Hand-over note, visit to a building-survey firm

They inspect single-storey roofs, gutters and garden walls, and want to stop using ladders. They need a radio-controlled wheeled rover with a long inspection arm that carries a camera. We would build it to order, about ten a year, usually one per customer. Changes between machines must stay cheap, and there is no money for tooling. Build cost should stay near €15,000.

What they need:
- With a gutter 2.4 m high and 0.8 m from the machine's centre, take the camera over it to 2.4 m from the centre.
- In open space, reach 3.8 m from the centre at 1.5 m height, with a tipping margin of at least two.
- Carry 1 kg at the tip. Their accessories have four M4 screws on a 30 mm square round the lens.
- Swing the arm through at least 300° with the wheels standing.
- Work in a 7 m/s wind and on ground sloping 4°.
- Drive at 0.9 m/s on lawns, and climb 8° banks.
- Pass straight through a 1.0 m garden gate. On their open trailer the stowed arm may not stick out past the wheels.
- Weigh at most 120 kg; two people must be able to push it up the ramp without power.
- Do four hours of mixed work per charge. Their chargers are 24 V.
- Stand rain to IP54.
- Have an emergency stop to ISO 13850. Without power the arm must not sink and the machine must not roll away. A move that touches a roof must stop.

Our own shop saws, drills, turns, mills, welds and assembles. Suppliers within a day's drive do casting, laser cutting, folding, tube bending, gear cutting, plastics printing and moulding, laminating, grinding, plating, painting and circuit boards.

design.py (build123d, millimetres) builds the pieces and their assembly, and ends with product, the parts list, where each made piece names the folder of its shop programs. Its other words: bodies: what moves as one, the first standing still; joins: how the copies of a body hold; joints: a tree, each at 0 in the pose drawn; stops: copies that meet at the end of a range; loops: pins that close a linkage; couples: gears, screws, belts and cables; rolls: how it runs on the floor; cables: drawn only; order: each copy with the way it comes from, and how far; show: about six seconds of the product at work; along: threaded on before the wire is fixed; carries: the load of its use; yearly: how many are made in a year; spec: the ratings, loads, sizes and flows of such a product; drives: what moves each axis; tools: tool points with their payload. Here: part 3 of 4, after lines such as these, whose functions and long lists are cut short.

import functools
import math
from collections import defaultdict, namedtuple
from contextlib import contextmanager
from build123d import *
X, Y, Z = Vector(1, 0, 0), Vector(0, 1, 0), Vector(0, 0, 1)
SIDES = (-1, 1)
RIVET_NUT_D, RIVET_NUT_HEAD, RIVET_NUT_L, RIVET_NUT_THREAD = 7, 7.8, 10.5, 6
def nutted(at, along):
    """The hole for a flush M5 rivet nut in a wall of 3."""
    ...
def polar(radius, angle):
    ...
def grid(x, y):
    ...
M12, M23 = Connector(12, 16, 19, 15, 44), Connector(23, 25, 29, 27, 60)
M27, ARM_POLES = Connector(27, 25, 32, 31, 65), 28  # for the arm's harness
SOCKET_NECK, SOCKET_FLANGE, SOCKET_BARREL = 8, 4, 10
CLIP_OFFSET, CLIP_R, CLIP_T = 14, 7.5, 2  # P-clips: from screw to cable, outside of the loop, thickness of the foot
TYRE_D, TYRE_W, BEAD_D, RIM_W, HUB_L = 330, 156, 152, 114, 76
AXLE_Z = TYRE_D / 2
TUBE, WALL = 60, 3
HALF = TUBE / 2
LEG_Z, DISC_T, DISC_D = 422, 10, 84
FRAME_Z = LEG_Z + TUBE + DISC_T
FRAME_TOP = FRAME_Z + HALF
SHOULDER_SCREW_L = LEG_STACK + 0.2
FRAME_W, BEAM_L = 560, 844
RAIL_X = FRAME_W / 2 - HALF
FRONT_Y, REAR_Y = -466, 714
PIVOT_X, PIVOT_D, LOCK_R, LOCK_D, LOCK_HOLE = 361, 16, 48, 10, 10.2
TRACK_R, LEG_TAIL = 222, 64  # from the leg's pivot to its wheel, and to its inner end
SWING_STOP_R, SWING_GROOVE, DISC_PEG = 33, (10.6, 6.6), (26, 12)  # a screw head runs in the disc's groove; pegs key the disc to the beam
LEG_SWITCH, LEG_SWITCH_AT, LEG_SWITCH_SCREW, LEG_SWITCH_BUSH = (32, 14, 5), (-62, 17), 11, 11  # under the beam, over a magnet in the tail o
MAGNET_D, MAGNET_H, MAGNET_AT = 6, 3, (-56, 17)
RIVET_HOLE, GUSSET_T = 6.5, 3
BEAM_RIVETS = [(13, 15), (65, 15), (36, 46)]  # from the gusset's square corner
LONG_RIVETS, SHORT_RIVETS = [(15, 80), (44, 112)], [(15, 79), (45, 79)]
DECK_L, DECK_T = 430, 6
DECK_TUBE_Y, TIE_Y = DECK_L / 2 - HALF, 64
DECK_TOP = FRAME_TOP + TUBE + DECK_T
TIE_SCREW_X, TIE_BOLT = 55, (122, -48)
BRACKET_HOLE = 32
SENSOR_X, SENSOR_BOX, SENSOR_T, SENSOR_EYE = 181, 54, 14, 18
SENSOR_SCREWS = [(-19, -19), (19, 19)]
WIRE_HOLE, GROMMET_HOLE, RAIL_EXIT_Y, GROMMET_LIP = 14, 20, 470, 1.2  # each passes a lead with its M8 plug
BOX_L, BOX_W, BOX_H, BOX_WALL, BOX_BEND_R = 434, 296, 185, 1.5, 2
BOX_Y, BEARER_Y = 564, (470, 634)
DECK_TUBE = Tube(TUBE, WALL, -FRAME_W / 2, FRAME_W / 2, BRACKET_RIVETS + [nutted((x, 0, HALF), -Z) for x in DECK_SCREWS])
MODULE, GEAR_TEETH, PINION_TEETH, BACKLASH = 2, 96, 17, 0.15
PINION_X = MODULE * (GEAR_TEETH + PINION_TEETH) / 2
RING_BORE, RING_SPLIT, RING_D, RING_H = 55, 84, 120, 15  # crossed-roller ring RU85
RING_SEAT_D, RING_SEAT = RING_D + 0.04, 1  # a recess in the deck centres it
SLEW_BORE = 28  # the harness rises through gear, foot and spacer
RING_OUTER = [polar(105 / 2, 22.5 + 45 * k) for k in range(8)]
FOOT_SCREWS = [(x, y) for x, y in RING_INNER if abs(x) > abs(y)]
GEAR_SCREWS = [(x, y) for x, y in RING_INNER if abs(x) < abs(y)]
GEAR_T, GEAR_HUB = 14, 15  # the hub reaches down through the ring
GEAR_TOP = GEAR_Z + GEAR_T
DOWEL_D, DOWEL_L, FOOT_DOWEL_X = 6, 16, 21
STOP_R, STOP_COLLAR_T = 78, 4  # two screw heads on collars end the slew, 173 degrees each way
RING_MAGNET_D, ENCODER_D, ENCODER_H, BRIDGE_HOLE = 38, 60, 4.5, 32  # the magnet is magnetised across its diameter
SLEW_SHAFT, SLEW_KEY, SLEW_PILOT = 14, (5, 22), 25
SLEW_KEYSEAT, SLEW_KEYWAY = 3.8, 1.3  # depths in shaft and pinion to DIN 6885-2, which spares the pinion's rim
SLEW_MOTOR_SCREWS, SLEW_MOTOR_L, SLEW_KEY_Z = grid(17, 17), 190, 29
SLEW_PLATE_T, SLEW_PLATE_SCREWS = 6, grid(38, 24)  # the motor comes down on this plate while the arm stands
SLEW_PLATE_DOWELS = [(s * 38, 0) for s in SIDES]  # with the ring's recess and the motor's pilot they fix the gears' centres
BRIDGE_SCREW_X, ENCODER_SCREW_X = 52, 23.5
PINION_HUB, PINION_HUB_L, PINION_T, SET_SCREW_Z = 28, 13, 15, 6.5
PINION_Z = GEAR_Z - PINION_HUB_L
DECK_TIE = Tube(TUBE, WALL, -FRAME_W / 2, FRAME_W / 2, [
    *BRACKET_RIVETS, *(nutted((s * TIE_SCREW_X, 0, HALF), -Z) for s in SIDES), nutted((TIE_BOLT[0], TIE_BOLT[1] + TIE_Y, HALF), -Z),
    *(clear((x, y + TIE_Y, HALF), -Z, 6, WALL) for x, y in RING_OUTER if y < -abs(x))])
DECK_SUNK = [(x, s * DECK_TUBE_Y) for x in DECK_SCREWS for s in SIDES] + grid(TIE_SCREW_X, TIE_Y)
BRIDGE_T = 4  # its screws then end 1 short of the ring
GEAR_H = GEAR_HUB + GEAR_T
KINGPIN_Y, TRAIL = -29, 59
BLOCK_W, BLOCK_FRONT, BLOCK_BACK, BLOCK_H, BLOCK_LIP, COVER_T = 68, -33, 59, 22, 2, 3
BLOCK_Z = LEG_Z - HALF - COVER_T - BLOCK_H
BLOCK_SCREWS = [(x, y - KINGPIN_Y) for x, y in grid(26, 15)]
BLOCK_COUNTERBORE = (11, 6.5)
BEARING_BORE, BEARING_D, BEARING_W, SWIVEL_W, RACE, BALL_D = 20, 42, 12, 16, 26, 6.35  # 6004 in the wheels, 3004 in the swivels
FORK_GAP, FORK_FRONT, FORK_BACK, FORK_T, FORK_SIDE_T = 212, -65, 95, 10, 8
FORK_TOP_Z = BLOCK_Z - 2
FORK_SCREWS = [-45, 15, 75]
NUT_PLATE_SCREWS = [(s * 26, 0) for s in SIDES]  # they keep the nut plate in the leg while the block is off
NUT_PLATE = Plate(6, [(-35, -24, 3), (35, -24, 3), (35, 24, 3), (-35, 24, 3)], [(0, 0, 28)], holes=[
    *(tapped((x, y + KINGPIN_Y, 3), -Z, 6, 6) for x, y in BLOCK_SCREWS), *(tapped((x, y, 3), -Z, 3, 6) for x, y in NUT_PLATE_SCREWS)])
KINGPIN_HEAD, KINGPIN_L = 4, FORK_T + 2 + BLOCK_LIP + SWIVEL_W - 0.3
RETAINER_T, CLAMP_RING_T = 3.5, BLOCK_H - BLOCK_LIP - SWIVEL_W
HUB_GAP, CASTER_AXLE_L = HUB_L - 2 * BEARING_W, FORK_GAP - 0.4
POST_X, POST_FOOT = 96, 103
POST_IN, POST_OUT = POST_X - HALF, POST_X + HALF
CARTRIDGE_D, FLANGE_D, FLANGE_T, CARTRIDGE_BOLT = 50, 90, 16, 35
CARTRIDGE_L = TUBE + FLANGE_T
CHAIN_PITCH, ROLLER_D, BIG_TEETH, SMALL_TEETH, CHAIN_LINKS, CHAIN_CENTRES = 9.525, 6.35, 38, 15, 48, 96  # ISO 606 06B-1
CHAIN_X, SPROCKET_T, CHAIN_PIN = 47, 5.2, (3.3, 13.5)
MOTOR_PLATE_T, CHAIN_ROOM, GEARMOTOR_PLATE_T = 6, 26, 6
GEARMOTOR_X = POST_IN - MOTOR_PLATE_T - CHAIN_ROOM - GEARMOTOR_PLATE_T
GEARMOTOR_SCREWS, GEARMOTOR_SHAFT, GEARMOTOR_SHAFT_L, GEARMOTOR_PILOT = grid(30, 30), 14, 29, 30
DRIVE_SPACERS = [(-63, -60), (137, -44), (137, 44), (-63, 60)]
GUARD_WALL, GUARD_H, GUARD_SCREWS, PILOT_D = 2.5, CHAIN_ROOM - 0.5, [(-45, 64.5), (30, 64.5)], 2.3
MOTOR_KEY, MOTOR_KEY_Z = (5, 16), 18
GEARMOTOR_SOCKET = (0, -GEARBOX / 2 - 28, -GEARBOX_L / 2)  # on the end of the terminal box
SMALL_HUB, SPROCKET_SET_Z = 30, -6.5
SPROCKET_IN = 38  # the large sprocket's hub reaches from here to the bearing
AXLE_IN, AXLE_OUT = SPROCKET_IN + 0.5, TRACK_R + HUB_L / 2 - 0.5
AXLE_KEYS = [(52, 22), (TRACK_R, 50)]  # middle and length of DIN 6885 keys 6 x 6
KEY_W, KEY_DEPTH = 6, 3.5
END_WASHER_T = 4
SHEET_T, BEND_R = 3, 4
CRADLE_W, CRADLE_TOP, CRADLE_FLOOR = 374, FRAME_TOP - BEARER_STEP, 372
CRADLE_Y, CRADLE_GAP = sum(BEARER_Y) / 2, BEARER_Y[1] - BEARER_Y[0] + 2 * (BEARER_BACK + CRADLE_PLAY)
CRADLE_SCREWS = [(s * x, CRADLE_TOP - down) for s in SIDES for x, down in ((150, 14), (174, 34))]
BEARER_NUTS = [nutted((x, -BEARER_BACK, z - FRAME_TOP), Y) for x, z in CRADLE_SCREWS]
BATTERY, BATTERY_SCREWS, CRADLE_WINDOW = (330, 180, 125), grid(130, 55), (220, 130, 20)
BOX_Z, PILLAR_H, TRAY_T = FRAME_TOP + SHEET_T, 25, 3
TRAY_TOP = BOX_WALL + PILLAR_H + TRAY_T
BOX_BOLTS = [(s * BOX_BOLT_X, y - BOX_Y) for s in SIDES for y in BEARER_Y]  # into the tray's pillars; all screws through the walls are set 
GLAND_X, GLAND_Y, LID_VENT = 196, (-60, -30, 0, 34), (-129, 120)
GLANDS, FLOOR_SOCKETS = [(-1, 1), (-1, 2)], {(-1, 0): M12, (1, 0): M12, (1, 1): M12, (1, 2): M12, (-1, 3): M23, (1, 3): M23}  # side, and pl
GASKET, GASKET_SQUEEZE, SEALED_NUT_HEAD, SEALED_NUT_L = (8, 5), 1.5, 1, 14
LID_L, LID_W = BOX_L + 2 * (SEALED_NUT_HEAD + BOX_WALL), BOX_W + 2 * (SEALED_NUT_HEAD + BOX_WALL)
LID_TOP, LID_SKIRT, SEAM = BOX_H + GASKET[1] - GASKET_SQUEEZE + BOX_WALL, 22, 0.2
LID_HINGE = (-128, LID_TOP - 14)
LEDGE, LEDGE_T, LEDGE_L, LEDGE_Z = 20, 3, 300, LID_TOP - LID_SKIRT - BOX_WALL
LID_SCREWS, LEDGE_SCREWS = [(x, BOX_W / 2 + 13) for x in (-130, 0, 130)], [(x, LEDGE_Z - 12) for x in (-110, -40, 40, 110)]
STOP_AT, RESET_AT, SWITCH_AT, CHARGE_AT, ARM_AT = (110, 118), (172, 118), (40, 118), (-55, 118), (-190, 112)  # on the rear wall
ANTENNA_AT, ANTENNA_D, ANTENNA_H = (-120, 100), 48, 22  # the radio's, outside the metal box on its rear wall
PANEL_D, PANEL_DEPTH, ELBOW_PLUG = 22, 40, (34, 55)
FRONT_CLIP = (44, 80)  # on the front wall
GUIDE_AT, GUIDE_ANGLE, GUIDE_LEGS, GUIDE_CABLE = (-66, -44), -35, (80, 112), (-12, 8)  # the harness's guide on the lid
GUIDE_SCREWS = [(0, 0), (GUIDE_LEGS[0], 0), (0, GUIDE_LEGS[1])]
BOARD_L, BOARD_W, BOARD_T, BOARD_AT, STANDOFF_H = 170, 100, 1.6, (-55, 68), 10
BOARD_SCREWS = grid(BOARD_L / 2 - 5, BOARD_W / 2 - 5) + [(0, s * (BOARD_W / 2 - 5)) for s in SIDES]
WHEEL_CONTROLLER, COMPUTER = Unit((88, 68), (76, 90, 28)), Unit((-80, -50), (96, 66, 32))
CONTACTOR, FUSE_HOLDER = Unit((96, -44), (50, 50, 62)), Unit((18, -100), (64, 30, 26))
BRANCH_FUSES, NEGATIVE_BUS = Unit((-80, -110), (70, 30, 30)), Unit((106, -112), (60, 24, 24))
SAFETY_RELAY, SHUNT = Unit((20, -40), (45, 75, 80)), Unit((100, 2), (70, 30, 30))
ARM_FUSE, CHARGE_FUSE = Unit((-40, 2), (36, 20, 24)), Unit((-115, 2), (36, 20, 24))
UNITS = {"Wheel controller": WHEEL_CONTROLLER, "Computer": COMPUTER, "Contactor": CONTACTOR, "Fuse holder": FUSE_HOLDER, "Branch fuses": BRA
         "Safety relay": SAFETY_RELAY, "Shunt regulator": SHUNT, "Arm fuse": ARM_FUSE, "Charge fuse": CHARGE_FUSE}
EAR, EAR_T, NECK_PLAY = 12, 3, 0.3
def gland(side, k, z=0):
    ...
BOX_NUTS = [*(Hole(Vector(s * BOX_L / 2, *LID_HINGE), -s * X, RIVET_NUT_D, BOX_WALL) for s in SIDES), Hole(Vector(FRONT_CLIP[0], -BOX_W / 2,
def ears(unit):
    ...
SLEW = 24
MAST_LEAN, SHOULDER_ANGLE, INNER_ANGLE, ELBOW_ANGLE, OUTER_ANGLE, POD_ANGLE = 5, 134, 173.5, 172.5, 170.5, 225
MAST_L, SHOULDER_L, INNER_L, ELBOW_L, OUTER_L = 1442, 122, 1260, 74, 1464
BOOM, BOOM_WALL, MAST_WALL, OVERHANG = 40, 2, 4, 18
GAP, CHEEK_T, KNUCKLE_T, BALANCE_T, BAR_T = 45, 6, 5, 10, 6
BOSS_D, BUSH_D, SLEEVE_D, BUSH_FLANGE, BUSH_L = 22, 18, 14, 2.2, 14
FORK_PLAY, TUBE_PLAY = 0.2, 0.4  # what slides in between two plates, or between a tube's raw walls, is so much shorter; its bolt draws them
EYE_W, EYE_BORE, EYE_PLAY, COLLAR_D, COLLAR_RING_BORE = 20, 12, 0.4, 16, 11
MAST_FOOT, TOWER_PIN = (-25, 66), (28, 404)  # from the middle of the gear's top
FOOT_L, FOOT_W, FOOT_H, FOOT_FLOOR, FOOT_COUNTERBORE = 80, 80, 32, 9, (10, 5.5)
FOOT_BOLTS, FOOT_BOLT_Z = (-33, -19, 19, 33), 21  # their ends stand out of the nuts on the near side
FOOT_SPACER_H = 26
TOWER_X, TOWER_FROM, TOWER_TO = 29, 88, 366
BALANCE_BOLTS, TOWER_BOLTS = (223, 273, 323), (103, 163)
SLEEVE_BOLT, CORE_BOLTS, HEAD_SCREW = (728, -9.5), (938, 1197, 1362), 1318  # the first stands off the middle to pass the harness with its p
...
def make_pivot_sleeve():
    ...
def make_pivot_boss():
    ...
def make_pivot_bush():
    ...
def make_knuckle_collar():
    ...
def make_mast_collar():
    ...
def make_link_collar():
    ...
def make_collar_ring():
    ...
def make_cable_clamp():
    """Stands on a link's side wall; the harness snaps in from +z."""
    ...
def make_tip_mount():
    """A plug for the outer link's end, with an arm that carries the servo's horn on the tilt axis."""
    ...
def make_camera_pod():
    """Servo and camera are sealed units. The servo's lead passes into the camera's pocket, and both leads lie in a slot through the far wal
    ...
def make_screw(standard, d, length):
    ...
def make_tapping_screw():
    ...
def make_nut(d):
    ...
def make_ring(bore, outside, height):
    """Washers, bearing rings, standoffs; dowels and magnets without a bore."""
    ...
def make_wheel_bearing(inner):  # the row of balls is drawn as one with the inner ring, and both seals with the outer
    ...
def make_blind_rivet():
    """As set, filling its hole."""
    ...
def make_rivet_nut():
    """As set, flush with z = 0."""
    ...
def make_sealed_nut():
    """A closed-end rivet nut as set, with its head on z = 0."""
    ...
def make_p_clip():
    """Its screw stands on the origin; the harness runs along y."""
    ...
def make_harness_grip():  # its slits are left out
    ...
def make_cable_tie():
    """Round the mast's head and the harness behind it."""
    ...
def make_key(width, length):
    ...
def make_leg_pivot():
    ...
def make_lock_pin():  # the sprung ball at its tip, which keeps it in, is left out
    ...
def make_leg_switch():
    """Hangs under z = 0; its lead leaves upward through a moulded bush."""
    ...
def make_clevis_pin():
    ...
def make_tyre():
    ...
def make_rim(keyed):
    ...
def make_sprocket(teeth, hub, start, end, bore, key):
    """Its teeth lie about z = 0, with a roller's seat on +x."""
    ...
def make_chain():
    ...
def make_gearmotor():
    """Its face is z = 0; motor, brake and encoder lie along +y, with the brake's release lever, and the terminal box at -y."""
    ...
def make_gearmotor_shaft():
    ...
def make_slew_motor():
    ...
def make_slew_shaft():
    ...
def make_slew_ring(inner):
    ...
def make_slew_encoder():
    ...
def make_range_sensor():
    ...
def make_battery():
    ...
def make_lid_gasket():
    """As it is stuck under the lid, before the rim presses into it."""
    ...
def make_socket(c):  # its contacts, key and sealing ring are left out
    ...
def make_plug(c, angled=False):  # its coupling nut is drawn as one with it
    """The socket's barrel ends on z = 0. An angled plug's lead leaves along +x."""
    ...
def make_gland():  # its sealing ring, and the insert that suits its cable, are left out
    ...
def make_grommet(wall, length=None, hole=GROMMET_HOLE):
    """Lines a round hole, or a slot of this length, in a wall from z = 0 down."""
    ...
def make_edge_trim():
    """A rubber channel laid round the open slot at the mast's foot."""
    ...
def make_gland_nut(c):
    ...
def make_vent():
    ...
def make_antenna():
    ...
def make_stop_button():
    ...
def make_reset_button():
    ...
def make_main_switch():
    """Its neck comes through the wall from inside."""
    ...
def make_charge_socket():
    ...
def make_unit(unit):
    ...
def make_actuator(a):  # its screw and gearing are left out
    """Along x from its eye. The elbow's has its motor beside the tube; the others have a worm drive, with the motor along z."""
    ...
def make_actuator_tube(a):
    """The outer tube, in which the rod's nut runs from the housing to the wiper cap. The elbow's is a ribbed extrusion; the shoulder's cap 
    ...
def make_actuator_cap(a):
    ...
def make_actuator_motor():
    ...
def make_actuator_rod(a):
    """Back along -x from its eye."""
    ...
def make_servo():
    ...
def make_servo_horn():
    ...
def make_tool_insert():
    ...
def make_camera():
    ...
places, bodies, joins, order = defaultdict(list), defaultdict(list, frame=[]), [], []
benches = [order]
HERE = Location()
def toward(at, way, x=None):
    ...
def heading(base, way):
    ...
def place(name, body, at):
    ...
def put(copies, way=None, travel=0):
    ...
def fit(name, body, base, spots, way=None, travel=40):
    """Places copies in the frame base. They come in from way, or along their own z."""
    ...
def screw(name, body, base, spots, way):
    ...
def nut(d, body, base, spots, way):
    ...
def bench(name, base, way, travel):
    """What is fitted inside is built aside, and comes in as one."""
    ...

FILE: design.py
def rivet_gusset(name, body, base, corner, u, v, out, rivets):
    """corner: the gusset's square corner, on the tubes' face."""
    plate_copy = fit(name, body, base, toward(corner + out * GUSSET_T / 2, u.cross(v), u), out)
    spots = [toward(corner + u * a + v * b + out * GUSSET_T, out) for a, b in BEAM_RIVETS + rivets]
    joins.extend([rivet, plate_copy, "stake"] for rivet in fit("Blind rivet", body, base, spots, travel=20))  # upset by its mandrel, behind the tube's wall


def rivet_nuts(host, base, holes):
    spots = [toward(h.at, -h.along) for h in holes if h.sink == RIVET_NUT_HEAD]
    joins.extend([each, host, "stake"] for each in fit("Rivet nut", "frame", base, spots, travel=15))


def locked_bolt(name, body, base, z, way):
    """An axle's end bolt on its wedge-locking washers."""
    d = SCREWS[name][1]
    fit(f"Lock washer M{d}", body, base, toward((0, 0, z), way), travel=10)
    screw(name, body, base, [Z * z + way * LOCK_WASHERS[d][2]], way)


def sleeve_tube(name, host, body, base, spots, floor):
    """Crush sleeves go in from +z, until they stand on the far wall at floor."""
    for at in spots:
        joins.append([fit(name, body, base, Pos(*at, floor), travel=70), host, "glue"])


def plug(c, body, at):
    """at: the end of the socket's barrel."""
    fit(f"Plug M{c.thread}", body, at, HERE, travel=120)


def p_clip(screw_name, body, at):
    fit("P-clip", body, at, HERE, travel=25)
    screw(screw_name, body, at, [(0, 0, CLIP_T)], Z)


def build_frame():
    fit("Front beam", "frame", HERE, Pos(0, FRONT_Y, FRAME_Z), Z)
    fit("Grommet", "frame", HERE, [toward((s * RAIL_X, FRONT_Y + HALF, FRAME_Z), Y) for s in SIDES], travel=10)
    rails = fit("Rail", "frame", HERE, [toward((s * RAIL_X, 0, FRAME_Z), s * Z, Y) for s in SIDES], Y)
    for s, rail in zip(SIDES, rails):
        rivet_nuts(rail, HERE, [nutted((s * RAIL_X, y, FRAME_TOP), -Z) for y in BEARER_Y])
    fit("Grommet", "frame", HERE, [toward((s * (RAIL_X - HALF), RAIL_EXIT_Y, FRAME_Z), -s * X) for s in SIDES], travel=10)
    with bench("rear beam", HERE, Y, 40):
        fit("Rear beam", "frame", HERE, Pos(0, REAR_Y, FRAME_Z) * Rot(0, 0, 180))
        fit("Grommet", "frame", HERE, [toward((s * RAIL_X, REAR_Y - HALF, FRAME_Z), -Y) for s in SIDES], travel=10)
    for s, up in grid(1, 1):
        corner = Vector(s * FRAME_W / 2, 0, FRAME_Z + up * HALF)
        rivet_gusset("Front gusset", "frame", HERE, corner + Y * (FRONT_Y - HALF), -s * X, Y, up * Z, LONG_RIVETS)
        rivet_gusset("Rear gusset", "frame", HERE, corner + Y * (REAR_Y + HALF), -s * X, -Y, up * Z, SHORT_RIVETS)
    for name, y, piece in (("Deck tie", TIE_Y, DECK_TIE), ("Deck tube", DECK_TUBE_Y, DECK_TUBE)):
        for turn in (0, 180):
            base = Rot(0, 0, turn) * Pos(0, -y, FRAME_TOP)
            host = fit(name, "frame", base, Pos(0, 0, HALF), Z, 80)
            rivet_nuts(host, base * Pos(0, 0, HALF), [h for h in piece.holes if not (turn and h.at.X == TIE_BOLT[0])])
            corners = [Vector(s * RAIL_X, -HALF, 0) for s in SIDES]
            fit("Deck bracket", "frame", base, [Pos(c) * Rot(0, 0, 180) for c in corners], Z, 80)
            fit("Blind rivet", "frame", base, [toward(c + a * BRACKET_HOLE + b * WALL, b) for c in corners for a, b in ((-Y, Z), (Z, -Y))], travel=20)
    for s in SIDES:
        base = toward((s * SENSOR_X, FRONT_Y - HALF, FRAME_Z), -Y, X)
        fit("Range sensor", "frame", base, HERE)
        fit("Sensor housing", "frame", base, HERE)
        screw("Sensor screw", "frame", base, [(x, y, SENSOR_T - 3) for x, y in SENSOR_SCREWS], Z)


DECK_AT = Pos(0, 0, DECK_TOP)
SLEW_MOTOR_AT = DECK_AT * Pos(PINION_X, 0, -DECK_T - SLEW_PLATE_T)
SLEW_PLUG = SLEW_MOTOR_AT * toward((0, 0, -SLEW_MOTOR_L - SOCKET_BARREL), -Z)
RING_AT = DECK_AT * Pos(0, 0, -RING_SEAT)
TURRET = Pos(0, 0, GEAR_TOP) * Rot(0, 0, SLEW)
PINION_TURN = 180 + 180 / PINION_TEETH - SLEW * GEAR_TEETH / PINION_TEETH


def build_turntable():
    deck = fit("Deck", "frame", DECK_AT, Pos(0, 0, -DECK_T / 2))
    joins.extend([d, deck, "press"] for d in fit("Plate dowel", "frame", SLEW_MOTOR_AT, [Pos(x, y) for x, y in SLEW_PLATE_DOWELS], travel=20))
    screw("Deck screw", "frame", DECK_AT, DECK_SUNK, Z)
    screw("Tie bolt", "frame", DECK_AT, [TIE_BOLT], Z)
    fit("Stop collar", "frame", DECK_AT, Pos(-STOP_R, 0))
    screw("Deck stop screw", "frame", DECK_AT, [(-STOP_R, 0, STOP_COLLAR_T)], Z)
    nut(6, "frame", DECK_AT, [(-STOP_R, 0, -DECK_T)], -Z)
    with bench("slew encoder", HERE, -Z, 150):
        fit("Encoder bridge", "frame", DECK_AT, Pos(0, 0, -DECK_T - BRIDGE_T / 2))
        fit("Bore grommet", "frame", DECK_AT, Pos(0, 0, -DECK_T), travel=10)
        fit("Slew encoder", "frame", DECK_AT, Pos(0, 0, -DECK_T))
        screw("Board screw", "frame", DECK_AT, [(s * ENCODER_SCREW_X, 0, ENCODER_H - DECK_T) for s in SIDES], Z)
    screw("Small screw", "frame", DECK_AT, [(s * BRIDGE_SCREW_X, 0, -DECK_T - BRIDGE_T) for s in SIDES], -Z)
    shaft = SLEW_MOTOR_AT * Rot(0, 0, PINION_TURN)
    with bench("slew drive", HERE, -Z, 200):
        put([place("Slew motor", "frame", SLEW_MOTOR_AT), place("Slew motor shaft", "slew pinion", shaft)])
        fit("Slew motor plate", "frame", SLEW_MOTOR_AT, Pos(0, 0, SLEW_PLATE_T / 2), travel=50)
        screw("Deck screw", "frame", SLEW_MOTOR_AT, [(x, y, SLEW_PLATE_T) for x, y in SLEW_MOTOR_SCREWS], Z)
    screw("Plate screw", "frame", SLEW_MOTOR_AT, SLEW_PLATE_SCREWS, -Z)
    plug(M12, "frame", SLEW_PLUG)
    put([place("Slew ring outer", "frame", RING_AT), place("Slew ring inner", "turret", RING_AT * Rot(0, 0, SLEW))], [0, 0, 1], 40)
    screw("Ring screw", "frame", RING_AT, [(x, y, RING_H - 5) for x, y in RING_OUTER], Z)
    with bench("slew gear", HERE, Z, 60):
        gear = fit("Slew gear", "turret", TURRET, Pos(0, 0, -GEAR_H))
        joins.append([fit("Magnet", "turret", TURRET, Pos(0, 0, -GEAR_H), -Z), gear, "glue"])
        joins.extend([d, gear, "press"] for d in fit("Dowel", "turret", TURRET, [Pos(s * FOOT_DOWEL_X, 0, -DOWEL_L / 2) for s in SIDES]))
        fit("Stop collar", "turret", TURRET, toward((0, -STOP_R, -GEAR_T), -Z))
        screw("Gear stop screw", "turret", TURRET, [(0, -STOP_R, -GEAR_T - STOP_COLLAR_T)], -Z)
    screw("Gear screw", "turret", TURRET, GEAR_SCREWS, Z)
    fit("Pinion key", "slew pinion", shaft, Pos(SLEW_SHAFT / 2 - SLEW_KEYSEAT, 0, SLEW_KEY_Z), X, 4)
    pinion = shaft * Pos(0, 0, PINION_Z - SLEW_MOTOR_AT.position.Z)
    fit("Slew pinion", "slew pinion", pinion, HERE)
    fit("Pinion set screw", "slew pinion", pinion, toward((0, SLEW_SHAFT / 2 - 0.01 + 8, SET_SCREW_Z), Y), travel=12)


def leg_frame(side, y):
    return Pos(side * PIVOT_X, y, 0) * Rot(0, 0, 90 - 90 * side)


def bearing(name, at, way, housing, shaft, on, moves):
    outer, inner = place(f"{name} outer", on, at), place(f"{name} inner", moves, at)
    put([outer, inner], way, 120)
    joins.extend([[outer, housing, "press"], [inner, shaft, "press"]])


def stop_leg(leg, base, tube_copy):
    fit("Nut M6", leg, base, toward((SWING_STOP_R, 0, LEG_Z + HALF - WALL), -Z), -X, LEG_TAIL + SWING_STOP_R + 10)
    screw("Stop screw", leg, base, [(SWING_STOP_R, 0, LEG_Z + HALF)], Z)
    joins.append([fit("Leg magnet", leg, base, Pos(*MAGNET_AT, LEG_Z + HALF - MAGNET_H), travel=10), tube_copy, "glue"])


def sense_leg(base):
    at = base * Pos(*LEG_SWITCH_AT, FRAME_Z - HALF)
    fit("Leg switch", "frame", at, HERE, -Z, 15)
    screw("Board screw", "frame", at, [(s * LEG_SWITCH_SCREW, 0, -LEG_SWITCH[2]) for s in SIDES], -Z)


def pin_leg(leg, base):
    """The screw's shoulder sets the leg's end play."""
    fit("Leg pivot", "frame", base, Pos(0, 0, FRAME_TOP), travel=160)
    fit("Washer M12", "frame", base, toward((0, 0, FRAME_TOP - SHOULDER_SCREW_L), -Z), travel=20)
    nut(12, "frame", base, [(0, 0, FRAME_TOP - SHOULDER_SCREW_L - WASHERS[12][2])], -Z)
    fit("Lock pin", f"{leg} pin", base, Pos(-LOCK_R, 0, FRAME_TOP), travel=150)


def kingpin_frame(side):
    return Pos(side * (PIVOT_X + TRACK_R), FRONT_Y + KINGPIN_Y, 0)


def build_caster_leg(side, hand):
    leg, fork, wheel = f"{hand} front leg", f"{hand} fork", f"{hand} caster wheel"
    base, king = leg_frame(side, FRONT_Y), kingpin_frame(side)
    axle = king * toward((0, TRAIL, AXLE_Z), X, Z)
    sense_leg(base)
    fit(f"{hand.capitalize()} index disc", "frame", base, Pos(0, 0, LEG_Z + HALF), -Z)
    with bench(leg, HERE, -Z, 60):
        stop_leg(leg, base, fit("Caster leg", leg, base, Pos(0, 0, LEG_Z)))
        fit("Nut plate", leg, base, Pos(TRACK_R, 0, LEG_Z - HALF + WALL + NUT_PLATE.t / 2), X, 90)
        screw("Pod screw", leg, base, [(TRACK_R + x, y, LEG_Z - HALF) for x, y in NUT_PLATE_SCREWS], -Z)
        fit("Swivel cover", leg, king, Pos(0, 0, LEG_Z - HALF - COVER_T / 2), -Z)
        with bench(f"{hand} swivel", HERE, -Z, 40):
            top = fit("Fork top", fork, king, Pos(0, 0, FORK_TOP_Z - FORK_T / 2))
            pin = fit("Kingpin", fork, king, Pos(0, 0, FORK_TOP_Z - FORK_T - KINGPIN_HEAD), -Z)
            joins.append([pin, top, "press"])
            fit("Kingpin collar", fork, king, Pos(0, 0, FORK_TOP_Z))
            block = fit("Swivel block", leg, king, Pos(0, 0, BLOCK_Z))
            bearing("Swivel bearing", king * Pos(0, 0, BLOCK_Z + BLOCK_LIP), [0, 0, 1], block, pin, leg, fork)
            races = BLOCK_Z + BLOCK_LIP + SWIVEL_W
            fit("Retainer", fork, king, Pos(0, 0, races))
            screw("Retainer screw", fork, king, [(0, 0, races + RETAINER_T)], Z)
            fit("Clamp ring", leg, king, Pos(0, 0, races))
        screw("Block screw", leg, king, [(x, y, BLOCK_Z + BLOCK_COUNTERBORE[1]) for x, y in BLOCK_SCREWS], -Z)
        for s in SIDES:
            fit("Fork side", fork, king, toward((s * (FORK_GAP + FORK_SIDE_T) / 2, 0, FORK_TOP_Z), X, Y), s * X)
            screw("Fork screw", fork, king, [(s * (FORK_GAP / 2 + FORK_SIDE_T), y, FORK_TOP_Z - FORK_T / 2) for y in FORK_SCREWS], s * X)
        with bench(wheel, HERE, -Z, 350):
            put([rim := place("Caster rim", wheel, axle), place("Caster tyre", wheel, axle)])
            shaft = fit("Caster axle", fork, axle, Pos(0, 0, -CASTER_AXLE_L / 2), travel=200)
            for s in SIDES:
                bearing("Wheel bearing", axle * toward((0, 0, s * HUB_GAP / 2), s * Z), heading(axle, s * Z), rim, shaft, wheel, fork)
                fit("Caster spacer", fork, axle, toward((0, 0, s * HUB_L / 2), s * Z), travel=80)
        for s in SIDES:
            locked_bolt("Caster bolt", fork, axle, s * (FORK_GAP / 2 + FORK_SIDE_T), s * Z)
    pin_leg(leg, base)


def drive_frame(side):
    """x up from the axle, z outward from the leg's pivot."""
    return leg_frame(side, REAR_Y) * toward((0, 0, AXLE_Z), X, Z)


def gearmotor_frame(side):
    return drive_frame(side) * Pos(CHAIN_CENTRES, 0, GEARMOTOR_X) * Rot(0, 0, 90 - 90 * side)


def gearmotor_plug(side):
    return gearmotor_frame(side) * toward(GEARMOTOR_SOCKET, -Y) * Pos(0, 0, SOCKET_BARREL)


def build_drive_leg(side, hand):
    leg, wheel, rotor = f"{hand} rear leg", f"{hand} drive wheel", f"{hand} motor shaft"
    base, axle = leg_frame(side, REAR_Y), drive_frame(side)
    at = lambda z: Pos(0, 0, z)
    sense_leg(base)
    fit("Leg disc", "frame", HERE, Pos(side * PIVOT_X, REAR_Y, LEG_Z + HALF), -Z)
    with bench(leg, HERE, -Z, 60):
        stop_leg(leg, base, fit("Drive leg", leg, base, Pos(0, 0, LEG_Z)))
        post = fit("Post", leg, axle, at(POST_X), -X)
        for s in SIDES:
            rivet_gusset("Leg gusset", leg, base, Vector(POST_OUT, s * HALF, LEG_Z + HALF), -X, -Z, s * Y, LONG_RIVETS)
        sleeve_tube("Post sleeve", post, leg, axle, [(s * CARTRIDGE_BOLT, 0) for s in SIDES], POST_IN + WALL)
        with bench(f"{hand} cartridge", axle, Z, 110):
            housing = fit("Cartridge", leg, axle, at(POST_IN))
            shaft = fit("Drive axle", wheel, axle, at(AXLE_IN), travel=120)
            bearing("Wheel bearing", axle * at(POST_IN), heading(axle, -Z), housing, shaft, leg, wheel)
            bearing("Wheel bearing", axle * at(POST_IN + CARTRIDGE_L - BEARING_W), heading(axle, Z), housing, shaft, leg, wheel)
        fit("Motor plate", leg, axle, at(POST_IN - MOTOR_PLATE_T / 2), -Z)
        screw("Cartridge bolt", leg, axle, [(s * CARTRIDGE_BOLT, 0, POST_IN - MOTOR_PLATE_T) for s in SIDES], -Z)
        fit("Wheel spacer", wheel, axle, at(POST_OUT + FLANGE_T), travel=130)
        for name, (middle, _) in zip(("Sprocket key", "Wheel key"), AXLE_KEYS):
            fit(name, wheel, axle, Pos(BEARING_BORE / 2 - KEY_DEPTH, 0, middle), X, 8)
        fit("Wheel sprocket", wheel, axle, at(CHAIN_X), -Z)
        fit("End washer", wheel, axle, at(SPROCKET_IN - END_WASHER_T), -Z)
        locked_bolt("Axle bolt", wheel, axle, SPROCKET_IN - END_WASHER_T, -Z)
        room = GEARMOTOR_X + GEARMOTOR_PLATE_T
        fit("Chain spacer", leg, axle, [Pos(x, y, room) for x, y in DRIVE_SPACERS], -Z)
        with bench(f"{hand} gearmotor", axle, -Z, 50):
            output = axle * Pos(CHAIN_CENTRES, 0, GEARMOTOR_X)
            put([place("Gearmotor", leg, gearmotor_frame(side)), place("Gearmotor shaft", rotor, output)])
            fit("Gearmotor plate", leg, axle, at(GEARMOTOR_X + GEARMOTOR_PLATE_T / 2))
            screw("Motor screw", leg, output, [(x, y, GEARMOTOR_PLATE_T) for x, y in GEARMOTOR_SCREWS], Z)
            fit("Motor key", rotor, output, Pos(GEARMOTOR_SHAFT / 2 - 3, 0, MOTOR_KEY_Z), X, 8)
            fit("Motor sprocket", rotor, output, at(CHAIN_X - GEARMOTOR_X))
            fit("Sprocket set screw", rotor, output, toward((0, GEARMOTOR_SHAFT / 2 + 8, CHAIN_X - GEARMOTOR_X + SPROCKET_SET_Z), Y), travel=12)
        fit("Washer M5", leg, axle, [toward((x, y, GEARMOTOR_X), -Z) for x, y in DRIVE_SPACERS], travel=10)
        screw("Spacer screw", leg, axle, [(x, y, GEARMOTOR_X - WASHERS[5][2]) for x, y in DRIVE_SPACERS], -Z)
        benches[-1].append({"put": [place("Chain", leg, axle * at(CHAIN_X))], "in_place": "wound"})  # laid round open, shut through the windows, and drawn taut before the spacers' screws are tightened
        for s, spot in ((1, at(room)), (-1, at(room + GUARD_H) * Rot(180, 0, 0))):
            fit("Chain guard", leg, axle, spot, s * Y, 80)
        fit("Tapping screw", leg, axle, [toward((x, s * y, GEARMOTOR_X), -Z) for x, y in GUARD_SCREWS for s in SIDES], travel=20)
        put([place("Drive rim", wheel, axle * at(TRACK_R)), place("Drive tyre", wheel, axle * at(TRACK_R))], heading(axle, Z), 130)
        fit("End washer", wheel, axle, at(TRACK_R + HUB_L / 2), travel=50)
        locked_bolt("Axle bolt", wheel, axle, TRACK_R + HUB_L / 2 + END_WASHER_T, Z)
    pin_leg(leg, base)
    plug(M23, leg, gearmotor_plug(side))


BOX_AT = Pos(0, BOX_Y, BOX_Z)
TRAY_AT, LID_AT = BOX_AT * Pos(0, 0, TRAY_TOP), BOX_AT * Pos(0, 0, LID_TOP)
GUIDE = LID_AT * Pos(*GUIDE_AT) * Rot(0, 0, GUIDE_ANGLE)
BOX_CLIP = BOX_AT * toward((FRONT_CLIP[0], -BOX_W / 2 - SEALED_NUT_HEAD, FRONT_CLIP[1]), -Y, X)
ARM_SOCKET = BOX_AT * toward((ARM_AT[0], BOX_W / 2, ARM_AT[1]), Y, Z)
BOARD = TRAY_AT * Pos(*BOARD_AT, STANDOFF_H - TRAY_T)

def build_electrics():
    for y, turn in zip(BEARER_Y, (0, 180)):
        base = Pos(0, y, FRAME_TOP) * Rot(0, 0, turn)
        rivet_nuts(fit("Bearer", "frame", base, HERE, travel=120), base, BEARER_NUTS)
        screw("Bearer screw", "frame", base, [(s * RAIL_X, 0, SHEET_T) for s in SIDES], Z)
    sockets = [*((c, BOX_AT * toward(gland(*at), -Z, X)) for at, c in FLOOR_SOCKETS.items()), (M27, ARM_SOCKET)]
    with bench("enclosure", HERE, Z, 40):
        box = fit("Enclosure", "frame", BOX_AT, HERE)
        joins.extend([each, box, "stake"] for each in fit("Sealed nut", "frame", BOX_AT, [toward(h.at, -h.along) for h in BOX_NUTS], travel=20))
        fit("Lid ledge", "frame", BOX_AT, Pos(0, BOX_W / 2, LEDGE_Z) * Rot(0, 180, 0), Y)
        screw("Small screw", "frame", BOX_AT, [(x, BOX_W / 2 - BOX_WALL, z) for x, z in LEDGE_SCREWS], -Y)
        fit("Gland", "frame", BOX_AT, [toward(gland(*at), -Z) for at in GLANDS], travel=15)
        fit("Gland nut", "frame", BOX_AT, [Pos(*gland(*at, BOX_WALL)) for at in GLANDS], travel=15)
        for c, at in sockets:
            fit(f"Socket M{c.thread}", "frame", at, HERE, travel=15)
            fit("Gland nut" if c is M12 else "Socket nut", "frame", at, toward((0, 0, -BOX_WALL), -Z, X), travel=10)
        antenna = BOX_AT * toward((ANTENNA_AT[0], BOX_W / 2, ANTENNA_AT[1]), Y, Z)
        fit("Antenna", "frame", antenna, HERE, travel=15)
        fit("Gland nut", "frame", antenna, toward((0, 0, -BOX_WALL), -Z, X), travel=10)
    fit("Tray pillar", "frame", BOX_AT, [Pos(x, y, BOX_WALL) for x, y in BOX_BOLTS], travel=200)
    screw("Enclosure bolt", "frame", BOX_AT, [(x, y, -SHEET_T) for x, y in BOX_BOLTS], -Z)
    with bench("tray", HERE, Z, 200):
        tray = fit("Tray", "frame", TRAY_AT, Pos(0, 0, -TRAY_T / 2))
        joins.extend([s, tray, "press"] for s in fit("Standoff", "frame", BOARD, [Pos(x, y, -STANDOFF_H) for x, y in BOARD_SCREWS], -Z))  # self-clinching
        fit("Arm board", "frame", BOARD, HERE)
        screw("Board screw", "frame", BOARD, [(x, y, BOARD_T) for x, y in BOARD_SCREWS], Z)
        for name, unit in UNITS.items():
            fit(name, "frame", TRAY_AT, Pos(*unit.at))
        screw("Small screw", "frame", TRAY_AT, [(x, y, EAR_T) for unit in UNITS.values() for x, y in ears(unit)], Z)
    screw("Tray screw", "frame", TRAY_AT, BOX_BOLTS, Z)
    for name, (x, z), side in (("Stop button", STOP_AT, 1), ("Reset button", RESET_AT, 1), ("Main switch", SWITCH_AT, -1), ("Charge socket", CHARGE_AT, 1)):
        fit(name, "frame", BOX_AT, toward((x, BOX_W / 2, z), Y), side * Y, 50)
        fit("Panel nut", "frame", BOX_AT, toward((x, BOX_W / 2 - BOX_WALL * (side > 0), z), -side * Y), travel=45)
    for c, at in sockets[:-1]:
        plug(c, "frame", at * Pos(0, 0, SOCKET_FLANGE + SOCKET_BARREL))
    cradle = Pos(0, CRADLE_Y, CRADLE_FLOOR)
    with bench("battery", HERE, -Z, 150):
        fit("Battery cradle", "frame", cradle, HERE)
        fit("Battery", "frame", cradle, Pos(0, 0, SHEET_T), travel=100)
        screw("Battery screw", "frame", cradle, BATTERY_SCREWS, -Z)
    for s in SIDES:
        screw("Bearer screw", "frame", HERE, [(x, CRADLE_Y + s * (CRADLE_GAP / 2 + SHEET_T), z) for x, z in CRADLE_SCREWS], s * Y)
    with bench("lid", HERE, Z, 40):
        lid = fit("Lid", "frame", LID_AT, HERE)
        joins.append([fit("Lid gasket", "frame", LID_AT, Pos(0, 0, -BOX_WALL), -Z), lid, "glue"])
        fit("Vent", "frame", LID_AT, Pos(*LID_VENT))
        fit("Gland nut", "frame", LID_AT, toward((*LID_VENT, -BOX_WALL), -Z), travel=15)
        fit("Harness guide", "frame", GUIDE, HERE)
        fit("Tapping screw", "frame", GUIDE, [toward((x, y, -BOX_WALL), -Z) for x, y in GUIDE_SCREWS], travel=20)
    for s in SIDES:
        screw("Plate screw", "frame", BOX_AT, [(s * LID_L / 2, *LID_HINGE)], s * X)
    screw("Small screw", "frame", LID_AT, [(x, y, -LID_SKIRT) for x, y in LID_SCREWS], Z)
    p_clip("Plate screw", "frame", BOX_CLIP)
    fit("Arm plug", "frame", ARM_SOCKET, Pos(0, 0, SOCKET_FLANGE + SOCKET_BARREL), travel=15)


TOWER = TURRET * Rot(90, 0, 0)
MAST = TOWER * Pos(*MAST_FOOT) * Rot(0, 0, 90 + MAST_LEAN)
SHOULDER_AT = MAST * Pos(MAST_L, 0) * Rot(0, 0, SHOULDER_ANGLE - 90 - MAST_LEAN) * Pos(SHOULDER_L / 2, 0)
INNER = SHOULDER_AT * Pos(SHOULDER_L / 2, 0) * Rot(0, 0, INNER_ANGLE - SHOULDER_ANGLE)
ELBOW_AT = INNER * Pos(INNER_L, 0) * Rot(0, 0, ELBOW_ANGLE - INNER_ANGLE) * Pos(ELBOW_L / 2, 0)
OUTER = ELBOW_AT * Pos(ELBOW_L / 2, 0) * Rot(0, 0, OUTER_ANGLE - ELBOW_ANGLE)
TIP = OUTER * Pos(OUTER_L, 0)
POD = TIP * Rot(0, 0, POD_ANGLE - OUTER_ANGLE)
PIVOT_AXIS = heading(TOWER, Z)
MAST_CLIPS = [MAST * toward((*BAR_CLIP, -BOOM / 2 - BAR_T), -Z, Vector(polar(1, BAR_CLIP_ANGLE))), *(MAST * toward((x, CORE_BACK, CORE_CLIP_Z), -Y, Z) for x in CORE_CLIPS)]

# The five actuators: kind, then for foot and rod the body, the pin's place and the gap that it spans; side: where the motor's offset lies.
End = namedtuple("End", "body pin gap")
Strut = namedtuple("Strut", "kind unit foot rod side")
STRUTS = {
    "mast": Strut("Mast", MAST_ACTUATOR, End("turret", TOWER * Pos(*TOWER_PIN), GAP), End("mast", MAST * Pos(*MAST_ROD_PIN), EYE_W + EYE_PLAY), -1),
    "lower shoulder": Strut("Shoulder", SHOULDER_ACTUATOR, End("shoulder knuckle", SHOULDER_AT * Pos(-SHOULDER_PIN[0], SHOULDER_PIN[1]), GAP), End("mast", MAST * Pos(*LOWER_ROD_PIN), BOOM), -1),
    "upper shoulder": Strut("Shoulder", SHOULDER_ACTUATOR, End("shoulder knuckle", SHOULDER_AT * Pos(*SHOULDER_PIN), GAP), End("inner link", INNER * Pos(*UPPER_ROD_PIN), BOOM_INSIDE), 1),
    "inner elbow": Strut("Elbow", ELBOW_ACTUATOR, End("inner link", INNER * Pos(INNER_L - ELBOW_FOOT, 0), BOOM_INSIDE), End("elbow knuckle", ELBOW_AT * Pos(-ELBOW_PIN[0], ELBOW_PIN[1]), GAP), -1),
    "outer elbow": Strut("Elbow", ELBOW_ACTUATOR, End("outer link", OUTER * Pos(ELBOW_FOOT, 0), BOOM_INSIDE), End("elbow knuckle", ELBOW_AT * Pos(*ELBOW_PIN), GAP), 1)}


def span(strut):
    return strut.rod.pin.position - strut.foot.pin.position


def strut_frame(strut):
    return toward(strut.foot.pin.position, Vector(PIVOT_AXIS) * strut.side, span(strut))


def through_bolt(name, body, base, spots, width, head=1):
    """A bolt with its head on the near (1) or far (-1) side of the arm, and its nut."""
    screw(name, body, base, [(x, y, head * width / 2) for x, y in spots], head * Z)
    nut(SCREWS[name][1], body, base, [(x, y, -head * width / 2) for x, y in spots], -head * Z)


def bush_link(link, body, base, x, knuckle):
    boss = fit("Pivot boss", body, base, Pos(x, 0, -BOOM / 2), travel=50)
    joins.append([boss, link, "press"])
    for s in SIDES:
        joins.append([fit("Pivot bush", body, base, toward((x, 0, s * (BOOM / 2 - BUSH_L)), s * Z)), boss, "press"])
    fit("Pivot sleeve", knuckle, base, Pos(x, 0, (FORK_PLAY - GAP) / 2), travel=60)


def clamp_harness(body, base, at, wall, way):
    fit("Cable clamp", body, base, toward(at, -wall * Z, X), way, 200)
    fit("Tapping screw", body, base, toward((*at, wall * BOOM / 2), wall * Z), travel=20)


def pivot_bolt(body, at, width):
    fit("Washer M10", body, at, [toward((0, 0, s * width / 2), s * Z) for s in SIDES])
    through_bolt("Pivot bolt", body, at, [(0, 0)], width + 2 * WASHERS[10][2])


def hang_actuator(name, base, way):
    strut = STRUTS[name]
    case = strut_frame(strut)
    collars = {GAP: ("Knuckle collar", KNUCKLE_COLLAR), BOOM: ("Mast collar", MAST_COLLAR), BOOM_INSIDE: ("Link collar", LINK_COLLAR)}
    bolted = [end for end in (strut.foot, strut.rod) if end.gap in collars]
    with bench(f"{name} actuator", base, way, 150):
        fixed = ["", " tube", *{"Elbow": [" motor"], "Shoulder": [" cap"]}.get(strut.kind, [])]
        put([*(place(f"{strut.kind} actuator{part}", f"{name} case", case) for part in fixed),
             place(f"{strut.kind} actuator rod", f"{name} rod", case * Pos(span(strut).length, 0))])
        for end in bolted:
            collar, sizes = collars[end.gap]
            through = fit(collar, end.body, end.pin, Pos(0, 0, -sizes.bores[0][1] / 2), -Z, 45)
            joins.append([fit("Collar ring", end.body, end.pin, Pos(0, 0, (EYE_W + EYE_PLAY) / 2), travel=20), through, "press"])
    for end in bolted:
        wall = {"turret": CHEEK_T, "mast": BAR_T, "inner link": BOOM_WALL, "outer link": BOOM_WALL}.get(end.body, KNUCKLE_T)
        through_bolt("Link bolt" if wall == BOOM_WALL else "Tower bolt" if end.body == "turret" else "Eye bolt", end.body, end.pin, [(0, 0)], end.gap + 2 * wall, -1 if end.body == "mast" else 1)


def build_knuckle(name, base, k, way):
    body = f"{name.lower()} knuckle"
    with bench(body, base, way, 80):
        fit(f"{name} plate", body, base, Pos(0, 0, -(GAP + KNUCKLE_T) / 2))
        fit("Knuckle spacer", body, base, [Pos(x, y, -GAP / 2) for x, y in k.spacers])
        fit(f"{name} plate", body, base, Pos(0, 0, (GAP + KNUCKLE_T) / 2))
        for s in SIDES:
            screw("Plate screw", body, base, [(x, y, s * (GAP / 2 + KNUCKLE_T)) for x, y in k.spacers], s * Z)
    pivot_bolt(body, base * Pos(-k.span / 2, 0), GAP + 2 * KNUCKLE_T)


def build_tower():
    fit("Mast foot", "turret", TURRET, HERE)
    screw("Foot screw", "turret", TURRET, [(x, y, FOOT_FLOOR - FOOT_COUNTERBORE[1]) for x, y in FOOT_SCREWS], Z)
    spacer = fit("Foot spacer", "turret", TURRET, Pos(0, 0, FOOT_FLOOR))
    joins.append([fit("Harness grip", "turret", TURRET, Pos(0, 0, FOOT_FLOOR + FOOT_SPACER_H), travel=25), spacer, "press"])
    fit("Cheek", "turret", TOWER, [Pos(0, 0, s * (GAP + CHEEK_T) / 2) for s in SIDES], Y)
    through_bolt("Foot bolt", "turret", TOWER, [(x, FOOT_BOLT_Z) for x in FOOT_BOLTS], FOOT_W, -1)
    with bench("tower post", TOWER, X, 60):
        post = fit("Tower post", "turret", TOWER, Pos(TOWER_X, 0) * Rot(0, 0, 90))
        sleeve_tube("Tower sleeve", post, "turret", TOWER, [(TOWER_X, z) for z in TOWER_BOLTS + BALANCE_BOLTS], WALL - GAP / 2)
    through_bolt("Tower bolt", "turret", TOWER, [(TOWER_X, z) for z in TOWER_BOLTS], GAP + 2 * CHEEK_T)


def build_mast():
    with bench("mast", TOWER, -X, 80):
        lower = fit("Mast tube", "mast", MAST, HERE)
        fit("Mast grommet", "mast", MAST, toward((MAST_EXIT, BOOM / 2, 0), Y, X), travel=10)
        joins.append([fit("Edge trim", "mast", MAST, toward((sum(FOOT_SLOT) / 2, -BOOM / 2, 0), -Y, X), -X, 90), lower, "glue"])
        bush_link(lower, "mast", MAST, 0, "turret")
        sleeve_tube("Mast sleeve", lower, "mast", MAST, [SLEEVE_BOLT], MAST_WALL - BOOM / 2)
        fit("Mast core", "mast", MAST, HERE, X, 70)
        with bench("mast head", MAST, X, 100):
            bush_link(fit("Mast head", "mast", MAST, HERE), "mast", MAST, MAST_L, "shoulder knuckle")
        for s in SIDES:
            fit("Mast bar", "mast", MAST, Pos(0, 0, s * (BOOM + BAR_T) / 2), s * Z, 20)
        through_bolt("Eye bolt", "mast", MAST, [SLEEVE_BOLT, *((x, 0) for x in CORE_BOLTS)], BOOM + 2 * BAR_T, -1)
        through_bolt("Head screw", "mast", MAST, [(HEAD_SCREW, 0)], BOOM + 2 * BAR_T)
    pivot_bolt("turret", MAST, GAP + 2 * CHEEK_T)
    hang_actuator("mast", MAST, -Y)
    fit("Clevis pin", "mast", MAST, toward((*MAST_ROD_PIN, (EYE_W + EYE_PLAY) / 2 - CLEVIS_PIN_L), -Z), travel=55)
    for at in MAST_CLIPS:
        p_clip("Clip screw", "mast", at)
    for s in SIDES:
        fit("Balance plate", "turret", TOWER, Pos(0, 0, s * (GAP / 2 + CHEEK_T + BALANCE_T / 2)), X, 80)
    through_bolt("Balance bolt", "turret", TOWER, [(TOWER_X, z) for z in BALANCE_BOLTS], GAP + 2 * (CHEEK_T + BALANCE_T), -1)


def build_boom():
    build_knuckle("Shoulder", SHOULDER_AT, SHOULDER, X)
    hang_actuator("lower shoulder", MAST, Y)
    with bench("inner link", INNER, X, 80):
        link = fit("Inner link", "inner link", INNER, HERE)
        for s, at in INNER_CLAMPS.items():
            clamp_harness("inner link", INNER, at, s, s * X)
        bush_link(link, "inner link", INNER, 0, "shoulder knuckle")
        bush_link(link, "inner link", INNER, INNER_L, "elbow knuckle")
        fit("Slot grommet", "inner link", INNER, [toward((x, s * BOOM / 2, 0), s * Y, X) for s in SIDES for x in INNER_EXITS[s]], travel=10)
    pivot_bolt("shoulder knuckle", INNER, GAP + 2 * KNUCKLE_T)
    hang_actuator("upper shoulder", INNER, Y)
    build_knuckle("Elbow", ELBOW_AT, ELBOW, X)
    hang_actuator("inner elbow", INNER, -Y)
    with bench("outer link", OUTER, X, 80):
        link = fit("Outer link", "outer link", OUTER, HERE)
        clamp_harness("outer link", OUTER, OUTER_CLAMP, -1, -X)
        bush_link(link, "outer link", OUTER, 0, "elbow knuckle")
        fit("Slot grommet", "outer link", OUTER, toward((EXIT_X, BOOM / 2, 0), Y, X), travel=10)
        fit("Tip grommet", "outer link", TIP, toward((TIP_WIRE_X, 0, -BOOM / 2), -Z), travel=10)
    pivot_bolt("elbow knuckle", OUTER, GAP + 2 * KNUCKLE_T)
    hang_actuator("outer elbow", OUTER, -Y)
    fit("Tip mount", "outer link", TIP, HERE, X, 60)
    fit("Tapping screw", "outer link", TIP, [Pos(x, y, BOOM / 2) for x, y in PLUG_SCREWS], travel=20)
    with bench("camera pod", TIP, Z, 60):
        pod = fit("Camera pod", "camera pod", POD, HERE)
        joins.extend([each, pod, "press"] for each in fit("Tool insert", "camera pod", POD, [toward((POD_FRONT, y, z), X) for y, z in TOOL_INSERTS], travel=15))  # set hot
        put([place("Tilt servo", "camera pod", POD), place("Tilt servo horn", "outer link", TIP)], PIVOT_AXIS, 60)
        fit("Camera", "camera pod", POD, HERE, X)
        screw("Pod screw", "camera pod", POD, [(x, y, POD_FAR) for x, y in SERVO_SCREWS], -Z)
        screw("Camera screw", "camera pod", POD, [(x, y, POD_FAR) for x, y in CAMERA_SCREWS], -Z)
        screw("Small screw", "camera pod", POD, [(0, 0, SERVO_Z + SERVO_L)], Z)  # in the servo's idle rear pivot
    screw("Horn screw", "outer link", TIP, [(x, y, -BOOM / 2 - TIP_ARM_T) for x, y in HORN_SCREWS], -Z)
    tie = place("Cable tie", "mast", MAST * Pos(TIE_X, 0))
    order.append({"put": [tie], "in_place": "tied"})
    joins.append([tie, "Mast head-1", "tie"])


HANDS = list(zip(SIDES, ("left", "right")))
build_frame()
build_turntable()
build_electrics()
for side, hand in HANDS:
    build_caster_leg(side, hand)
    build_drive_leg(side, hand)
build_tower()
build_mast()
build_boom()


def copies(name, piece):
    return [at * piece for at in places[name]]


if __name__ == "__main__":
    assembly = Compound(children=[
        *copies("Front beam", make_front_beam()),  # Front beam
        *copies("Rear beam", make_rear_beam()),  # Rear beam
        *copies("Rail", make_rail()),  # Rail
        *copies("Front gusset", make_gusset()),  # Front gusset
        *copies("Leg gusset", make_gusset()),  # Leg gusset
        *copies("Rear gusset", make_rear_gusset()),  # Rear gusset
        *copies("Deck tube", make_deck_tube()),  # Deck tube
        *copies("Deck tie", make_deck_tie()),  # Deck tie
        *copies("Deck bracket", make_deck_bracket()),  # Deck bracket
        *copies("Deck", make_deck()),  # Deck
        *copies("Encoder bridge", make_encoder_bridge()),  # Encoder bridge
        *copies("Slew motor plate", make_slew_motor_plate()),  # Slew motor plate
        *copies("Stop collar", make_stop_collar()),  # Stop collar
        *copies("Sensor housing", make_sensor_housing()),  # Sensor housing
        *copies("Slew gear", make_slew_gear()),  # Slew gear
        *copies("Slew pinion", make_slew_pinion()),  # Slew pinion
        *copies("Leg disc", make_leg_disc()),  # Leg disc
        *copies("Left index disc", make_left_index_disc()),  # Left index disc
        *copies("Right index disc", make_right_index_disc()),  # Right index disc
        *copies("Caster leg", make_caster_leg()),  # Caster leg
        *copies("Swivel block", make_swivel_block()),  # Swivel block
        *copies("Swivel cover", make_swivel_cover()),  # Swivel cover
        *copies("Nut plate", make_nut_plate()),  # Nut plate
        *copies("Kingpin", make_kingpin()),  # Kingpin
        *copies("Kingpin collar", make_kingpin_collar()),  # Kingpin collar
        *copies("Retainer", make_retainer()),  # Retainer
        *copies("Clamp ring", make_clamp_ring()),  # Clamp ring
        *copies("Fork top", make_fork_top()),  # Fork top
        *copies("Fork side", make_fork_side()),  # Fork side
        *copies("Caster axle", make_caster_axle()),  # Caster axle
        *copies("Caster spacer", make_caster_spacer()),  # Caster spacer
        *copies("Drive leg", make_drive_leg()),  # Drive leg
        *copies("Post", make_post()),  # Post
        *copies("Post sleeve", make_post_sleeve()),  # Post sleeve
        *copies("Cartridge", make_cartridge()),  # Cartridge
        *copies("Drive axle", make_drive_axle()),  # Drive axle
        *copies("Wheel spacer", make_wheel_spacer()),  # Wheel spacer
        *copies("End washer", make_end_washer()),  # End washer
        *copies("Motor plate", make_motor_plate()),  # Motor plate
        *copies("Gearmotor plate", make_gearmotor_plate()),  # Gearmotor plate
        *copies("Chain spacer", make_chain_spacer()),  # Chain spacer
        *copies("Chain guard", make_chain_guard()),  # Chain guard
        *copies("Bearer", make_bearer()),  # Bearer
        *copies("Battery cradle", make_battery_cradle()),  # Battery cradle
        *copies("Enclosure", make_enclosure()),  # Enclosure
        *copies("Lid", make_lid()),  # Lid
        *copies("Lid ledge", make_lid_ledge()),  # Lid ledge
        *copies("Harness guide", make_harness_guide()),  # Harness guide
        *copies("Tray", make_tray()),  # Tray
        *copies("Arm board", make_arm_board()),  # Arm board
        *copies("Mast foot", make_mast_foot()),  # Mast foot
        *copies("Foot spacer", make_foot_spacer()),  # Foot spacer
        *copies("Cheek", make_cheek()),  # Cheek
        *copies("Tower post", make_tower_post()),  # Tower post
        *copies("Tower sleeve", make_tower_sleeve()),  # Tower sleeve
        *copies("Balance plate", make_balance_plate()),  # Balance plate
        *copies("Mast tube", make_mast_tube()),  # Mast tube
        *copies("Mast bar", make_mast_bar()),  # Mast bar
        *copies("Mast head", make_mast_head()),  # Mast head
        *copies("Mast core", make_mast_core()),  # Mast core
        *copies("Mast sleeve", make_mast_sleeve()),  # Mast sleeve
        *copies("Inner link", make_inner_link()),  # Inner link
        *copies("Outer link", make_outer_link()),  # Outer link
        *copies("Shoulder plate", make_shoulder_plate()),  # Shoulder plate
        *copies("Elbow plate", make_elbow_plate()),  # Elbow plate
        *copies("Knuckle spacer", make_knuckle_spacer()),  # Knuckle spacer
        *copies("Pivot sleeve", make_pivot_sleeve()),  # Pivot sleeve
        *copies("Pivot boss", make_pivot_boss()),  # Pivot boss
        *copies("Pivot bush", make_pivot_bush()),  # Pivot bush
        *copies("Knuckle collar", make_knuckle_collar()),  # Knuckle collar
        *copies("Mast collar", make_mast_collar()),  # Mast collar
        *copies("Link collar", make_link_collar()),  # Link collar
        *copies("Collar ring", make_collar_ring()),  # Collar ring
        *copies("Cable clamp", make_cable_clamp()),  # Cable clamp
        *copies("Tip mount", make_tip_mount()),  # Tip mount
        *copies("Camera pod", make_camera_pod()),  # Camera pod
        *copies("Caster tyre", make_tyre()),  # Caster tyre
        *copies("Drive tyre", make_tyre()),  # Drive tyre
        *copies("Caster rim", make_rim(False)),  # Caster rim
        *copies("Drive rim", make_rim(True)),  # Drive rim
        *copies("Wheel bearing inner", make_wheel_bearing(True)),  # Wheel bearing inner
        *copies("Wheel bearing outer", make_wheel_bearing(False)),  # Wheel bearing outer
        *copies("Swivel bearing inner", make_ring(BEARING_BORE, 27, SWIVEL_W)),  # Swivel bearing inner
        *copies("Swivel bearing outer", make_ring(27.1, BEARING_D, SWIVEL_W)),  # Swivel bearing outer
        *copies("Gearmotor", make_gearmotor()),  # Gearmotor
        *copies("Gearmotor shaft", make_gearmotor_shaft()),  # Gearmotor shaft
        *copies("Chain", make_chain()),  # Chain
        *copies("Wheel sprocket", make_sprocket(BIG_TEETH, 44, SPROCKET_IN - CHAIN_X, POST_IN - CHAIN_X, BEARING_BORE, KEY_W)),  # Wheel sprocket
        *copies("Motor sprocket", make_sprocket(SMALL_TEETH, SMALL_HUB, -10, 9, GEARMOTOR_SHAFT, MOTOR_KEY[0])),  # Motor sprocket
        *copies("Sprocket key", make_key(KEY_W, AXLE_KEYS[0][1])),  # Sprocket key
        *copies("Wheel key", make_key(KEY_W, AXLE_KEYS[1][1])),  # Wheel key
        *copies("Motor key", make_key(*MOTOR_KEY)),  # Motor key
        *copies("Pinion key", make_key(*SLEW_KEY)),  # Pinion key
        *copies("Leg pivot", make_leg_pivot()),  # Leg pivot
        *copies("Lock pin", make_lock_pin()),  # Lock pin
        *copies("Leg switch", make_leg_switch()),  # Leg switch
        *copies("Leg magnet", make_ring(0, MAGNET_D, MAGNET_H)),  # Leg magnet
        *copies("Clevis pin", make_clevis_pin()),  # Clevis pin
        *copies("Slew motor", make_slew_motor()),  # Slew motor
        *copies("Slew motor shaft", make_slew_shaft()),  # Slew motor shaft
        *copies("Slew ring inner", make_slew_ring(True)),  # Slew ring inner
        *copies("Slew ring outer", make_slew_ring(False)),  # Slew ring outer
        *copies("Slew encoder", make_slew_encoder()),  # Slew encoder
        *copies("Magnet", make_ring(SLEW_BORE, RING_MAGNET_D, MAGNET_H)),  # Magnet
        *copies("Dowel", make_ring(0, DOWEL_D, DOWEL_L)),  # Dowel
        *copies("Plate dowel", make_ring(0, DOWEL_D, DECK_T + SLEW_PLATE_T)),  # Plate dowel
        *copies("Range sensor", make_range_sensor()),  # Range sensor
        *copies("Battery", make_battery()),  # Battery
        *copies("Lid gasket", make_lid_gasket()),  # Lid gasket
        *copies("Sealed nut", make_sealed_nut()),  # Sealed nut
        *copies("Tray pillar", make_ring(6, 14, PILLAR_H)),  # Tray pillar
        *copies("Gland", make_gland()),  # Gland
        *copies("Gland nut", make_gland_nut(M12)),  # Gland nut
        *copies("Socket M12", make_socket(M12)),  # Socket M12
        *copies("Socket M23", make_socket(M23)),  # Socket M23
        *copies("Socket M27", make_socket(M27)),  # Socket M27
        *copies("Socket nut", make_gland_nut(M23)),  # Socket nut
        *copies("Plug M12", make_plug(M12)),  # Plug M12
        *copies("Plug M23", make_plug(M23)),  # Plug M23
        *copies("Arm plug", make_plug(M27, angled=True)),  # Arm plug
        *copies("P-clip", make_p_clip()),  # P-clip
        *copies("Harness grip", make_harness_grip()),  # Harness grip
        *copies("Cable tie", make_cable_tie()),  # Cable tie
        *copies("Grommet", make_grommet(WALL)),  # Grommet
        *copies("Slot grommet", make_grommet(BOOM_WALL, EXIT_L)),  # Slot grommet
        *copies("Mast grommet", make_grommet(MAST_WALL, EXIT_L)),  # Mast grommet
        *copies("Tip grommet", make_grommet(BOOM_WALL)),  # Tip grommet
        *copies("Bore grommet", make_grommet(BRIDGE_T, hole=BRIDGE_HOLE)),  # Bore grommet
        *copies("Edge trim", make_edge_trim()),  # Edge trim
        *copies("Vent", make_vent()),  # Vent
        *copies("Antenna", make_antenna()),  # Antenna
        *copies("Stop button", make_stop_button()),  # Stop button
        *copies("Reset button", make_reset_button()),  # Reset button
        *copies("Main switch", make_main_switch()),  # Main switch
        *copies("Charge socket", make_charge_socket()),  # Charge socket
        *copies("Panel nut", make_ring(PANEL_D, 30, 6)),  # Panel nut
        *copies("Standoff", make_ring(3, 4.2, STANDOFF_H)),  # Standoff
        *copies("Wheel controller", make_unit(WHEEL_CONTROLLER)),  # Wheel controller
        *copies("Computer", make_unit(COMPUTER)),  # Computer
        *copies("Contactor", make_unit(CONTACTOR)),  # Contactor
        *copies("Fuse holder", make_unit(FUSE_HOLDER)),  # Fuse holder
        *copies("Branch fuses", make_unit(BRANCH_FUSES)),  # Branch fuses
        *copies("Negative bus", make_unit(NEGATIVE_BUS)),  # Negative bus
        *copies("Safety relay", make_unit(SAFETY_RELAY)),  # Safety relay
        *copies("Shunt regulator", make_unit(SHUNT)),  # Shunt regulator
        *copies("Arm fuse", make_unit(ARM_FUSE)),  # Arm fuse
        *copies("Charge fuse", make_unit(CHARGE_FUSE)),  # Charge fuse
        *copies("Mast actuator", make_actuator(MAST_ACTUATOR)),  # Mast actuator
        *copies("Mast actuator tube", make_actuator_tube(MAST_ACTUATOR)),  # Mast actuator tube
        *copies("Mast actuator rod", make_actuator_rod(MAST_ACTUATOR)),  # Mast actuator rod
        *copies("Shoulder actuator", make_actuator(SHOULDER_ACTUATOR)),  # Shoulder actuator
        *copies("Shoulder actuator tube", make_actuator_tube(SHOULDER_ACTUATOR)),  # Shoulder actuator tube
        *copies("Shoulder actuator cap", make_actuator_cap(SHOULDER_ACTUATOR)),  # Shoulder actuator cap
        *copies("Shoulder actuator rod", make_actuator_rod(SHOULDER_ACTUATOR)),  # Shoulder actuator rod

        *copies("Elbow actuator", make_actuator(ELBOW_ACTUATOR)),  # Elbow actuator
        *copies("Elbow actuator tube", make_actuator_tube(ELBOW_ACTUATOR)),  # Elbow actuator tube
        *copies("Elbow actuator rod", make_actuator_rod(ELBOW_ACTUATOR)),  # Elbow actuator rod
        *copies("Elbow actuator motor", make_actuator_motor()),  # Elbow actuator motor
        *copies("Tilt servo", make_servo()),  # Tilt servo
        *copies("Tilt servo horn", make_servo_horn()),  # Tilt servo horn
        *copies("Camera", make_camera()),  # Camera
        *copies("Tool insert", make_tool_insert()),  # Tool insert
        *copies("Blind rivet", make_blind_rivet()),  # Blind rivet
        *copies("Rivet nut", make_rivet_nut()),  # Rivet nut
        *copies("Tapping screw", make_tapping_screw()),  # Tapping screw
        *copies("Pinion set screw", make_screw("ISO4026", 5, 8)),  # Pinion set screw
        *copies("Sprocket set screw", make_screw("ISO4026", 4, 8)),  # Sprocket set screw
        *copies("Lock washer M8", make_ring(*LOCK_WASHERS[8])),  # Lock washer M8
        *copies("Lock washer M10", make_ring(*LOCK_WASHERS[10])),  # Lock washer M10
        *copies("Washer M5", make_ring(*WASHERS[5])),  # Washer M5
        *copies("Washer M10", make_ring(*WASHERS[10])),  # Washer M10
        *copies("Washer M12", make_ring(*WASHERS[12])),  # Washer M12
        *copies("Nut M6", make_nut(6)),  # Nut M6
        *copies("Nut M8", make_nut(8)),  # Nut M8
        *copies("Nut M10", make_nut(10)),  # Nut M10
        *copies("Nut M12", make_nut(12)),  # Nut M12
        *copies("Deck screw", make_screw(*SCREWS["Deck screw"])),  # Deck screw
        *copies("Tie bolt", make_screw(*SCREWS["Tie bolt"])),  # Tie bolt
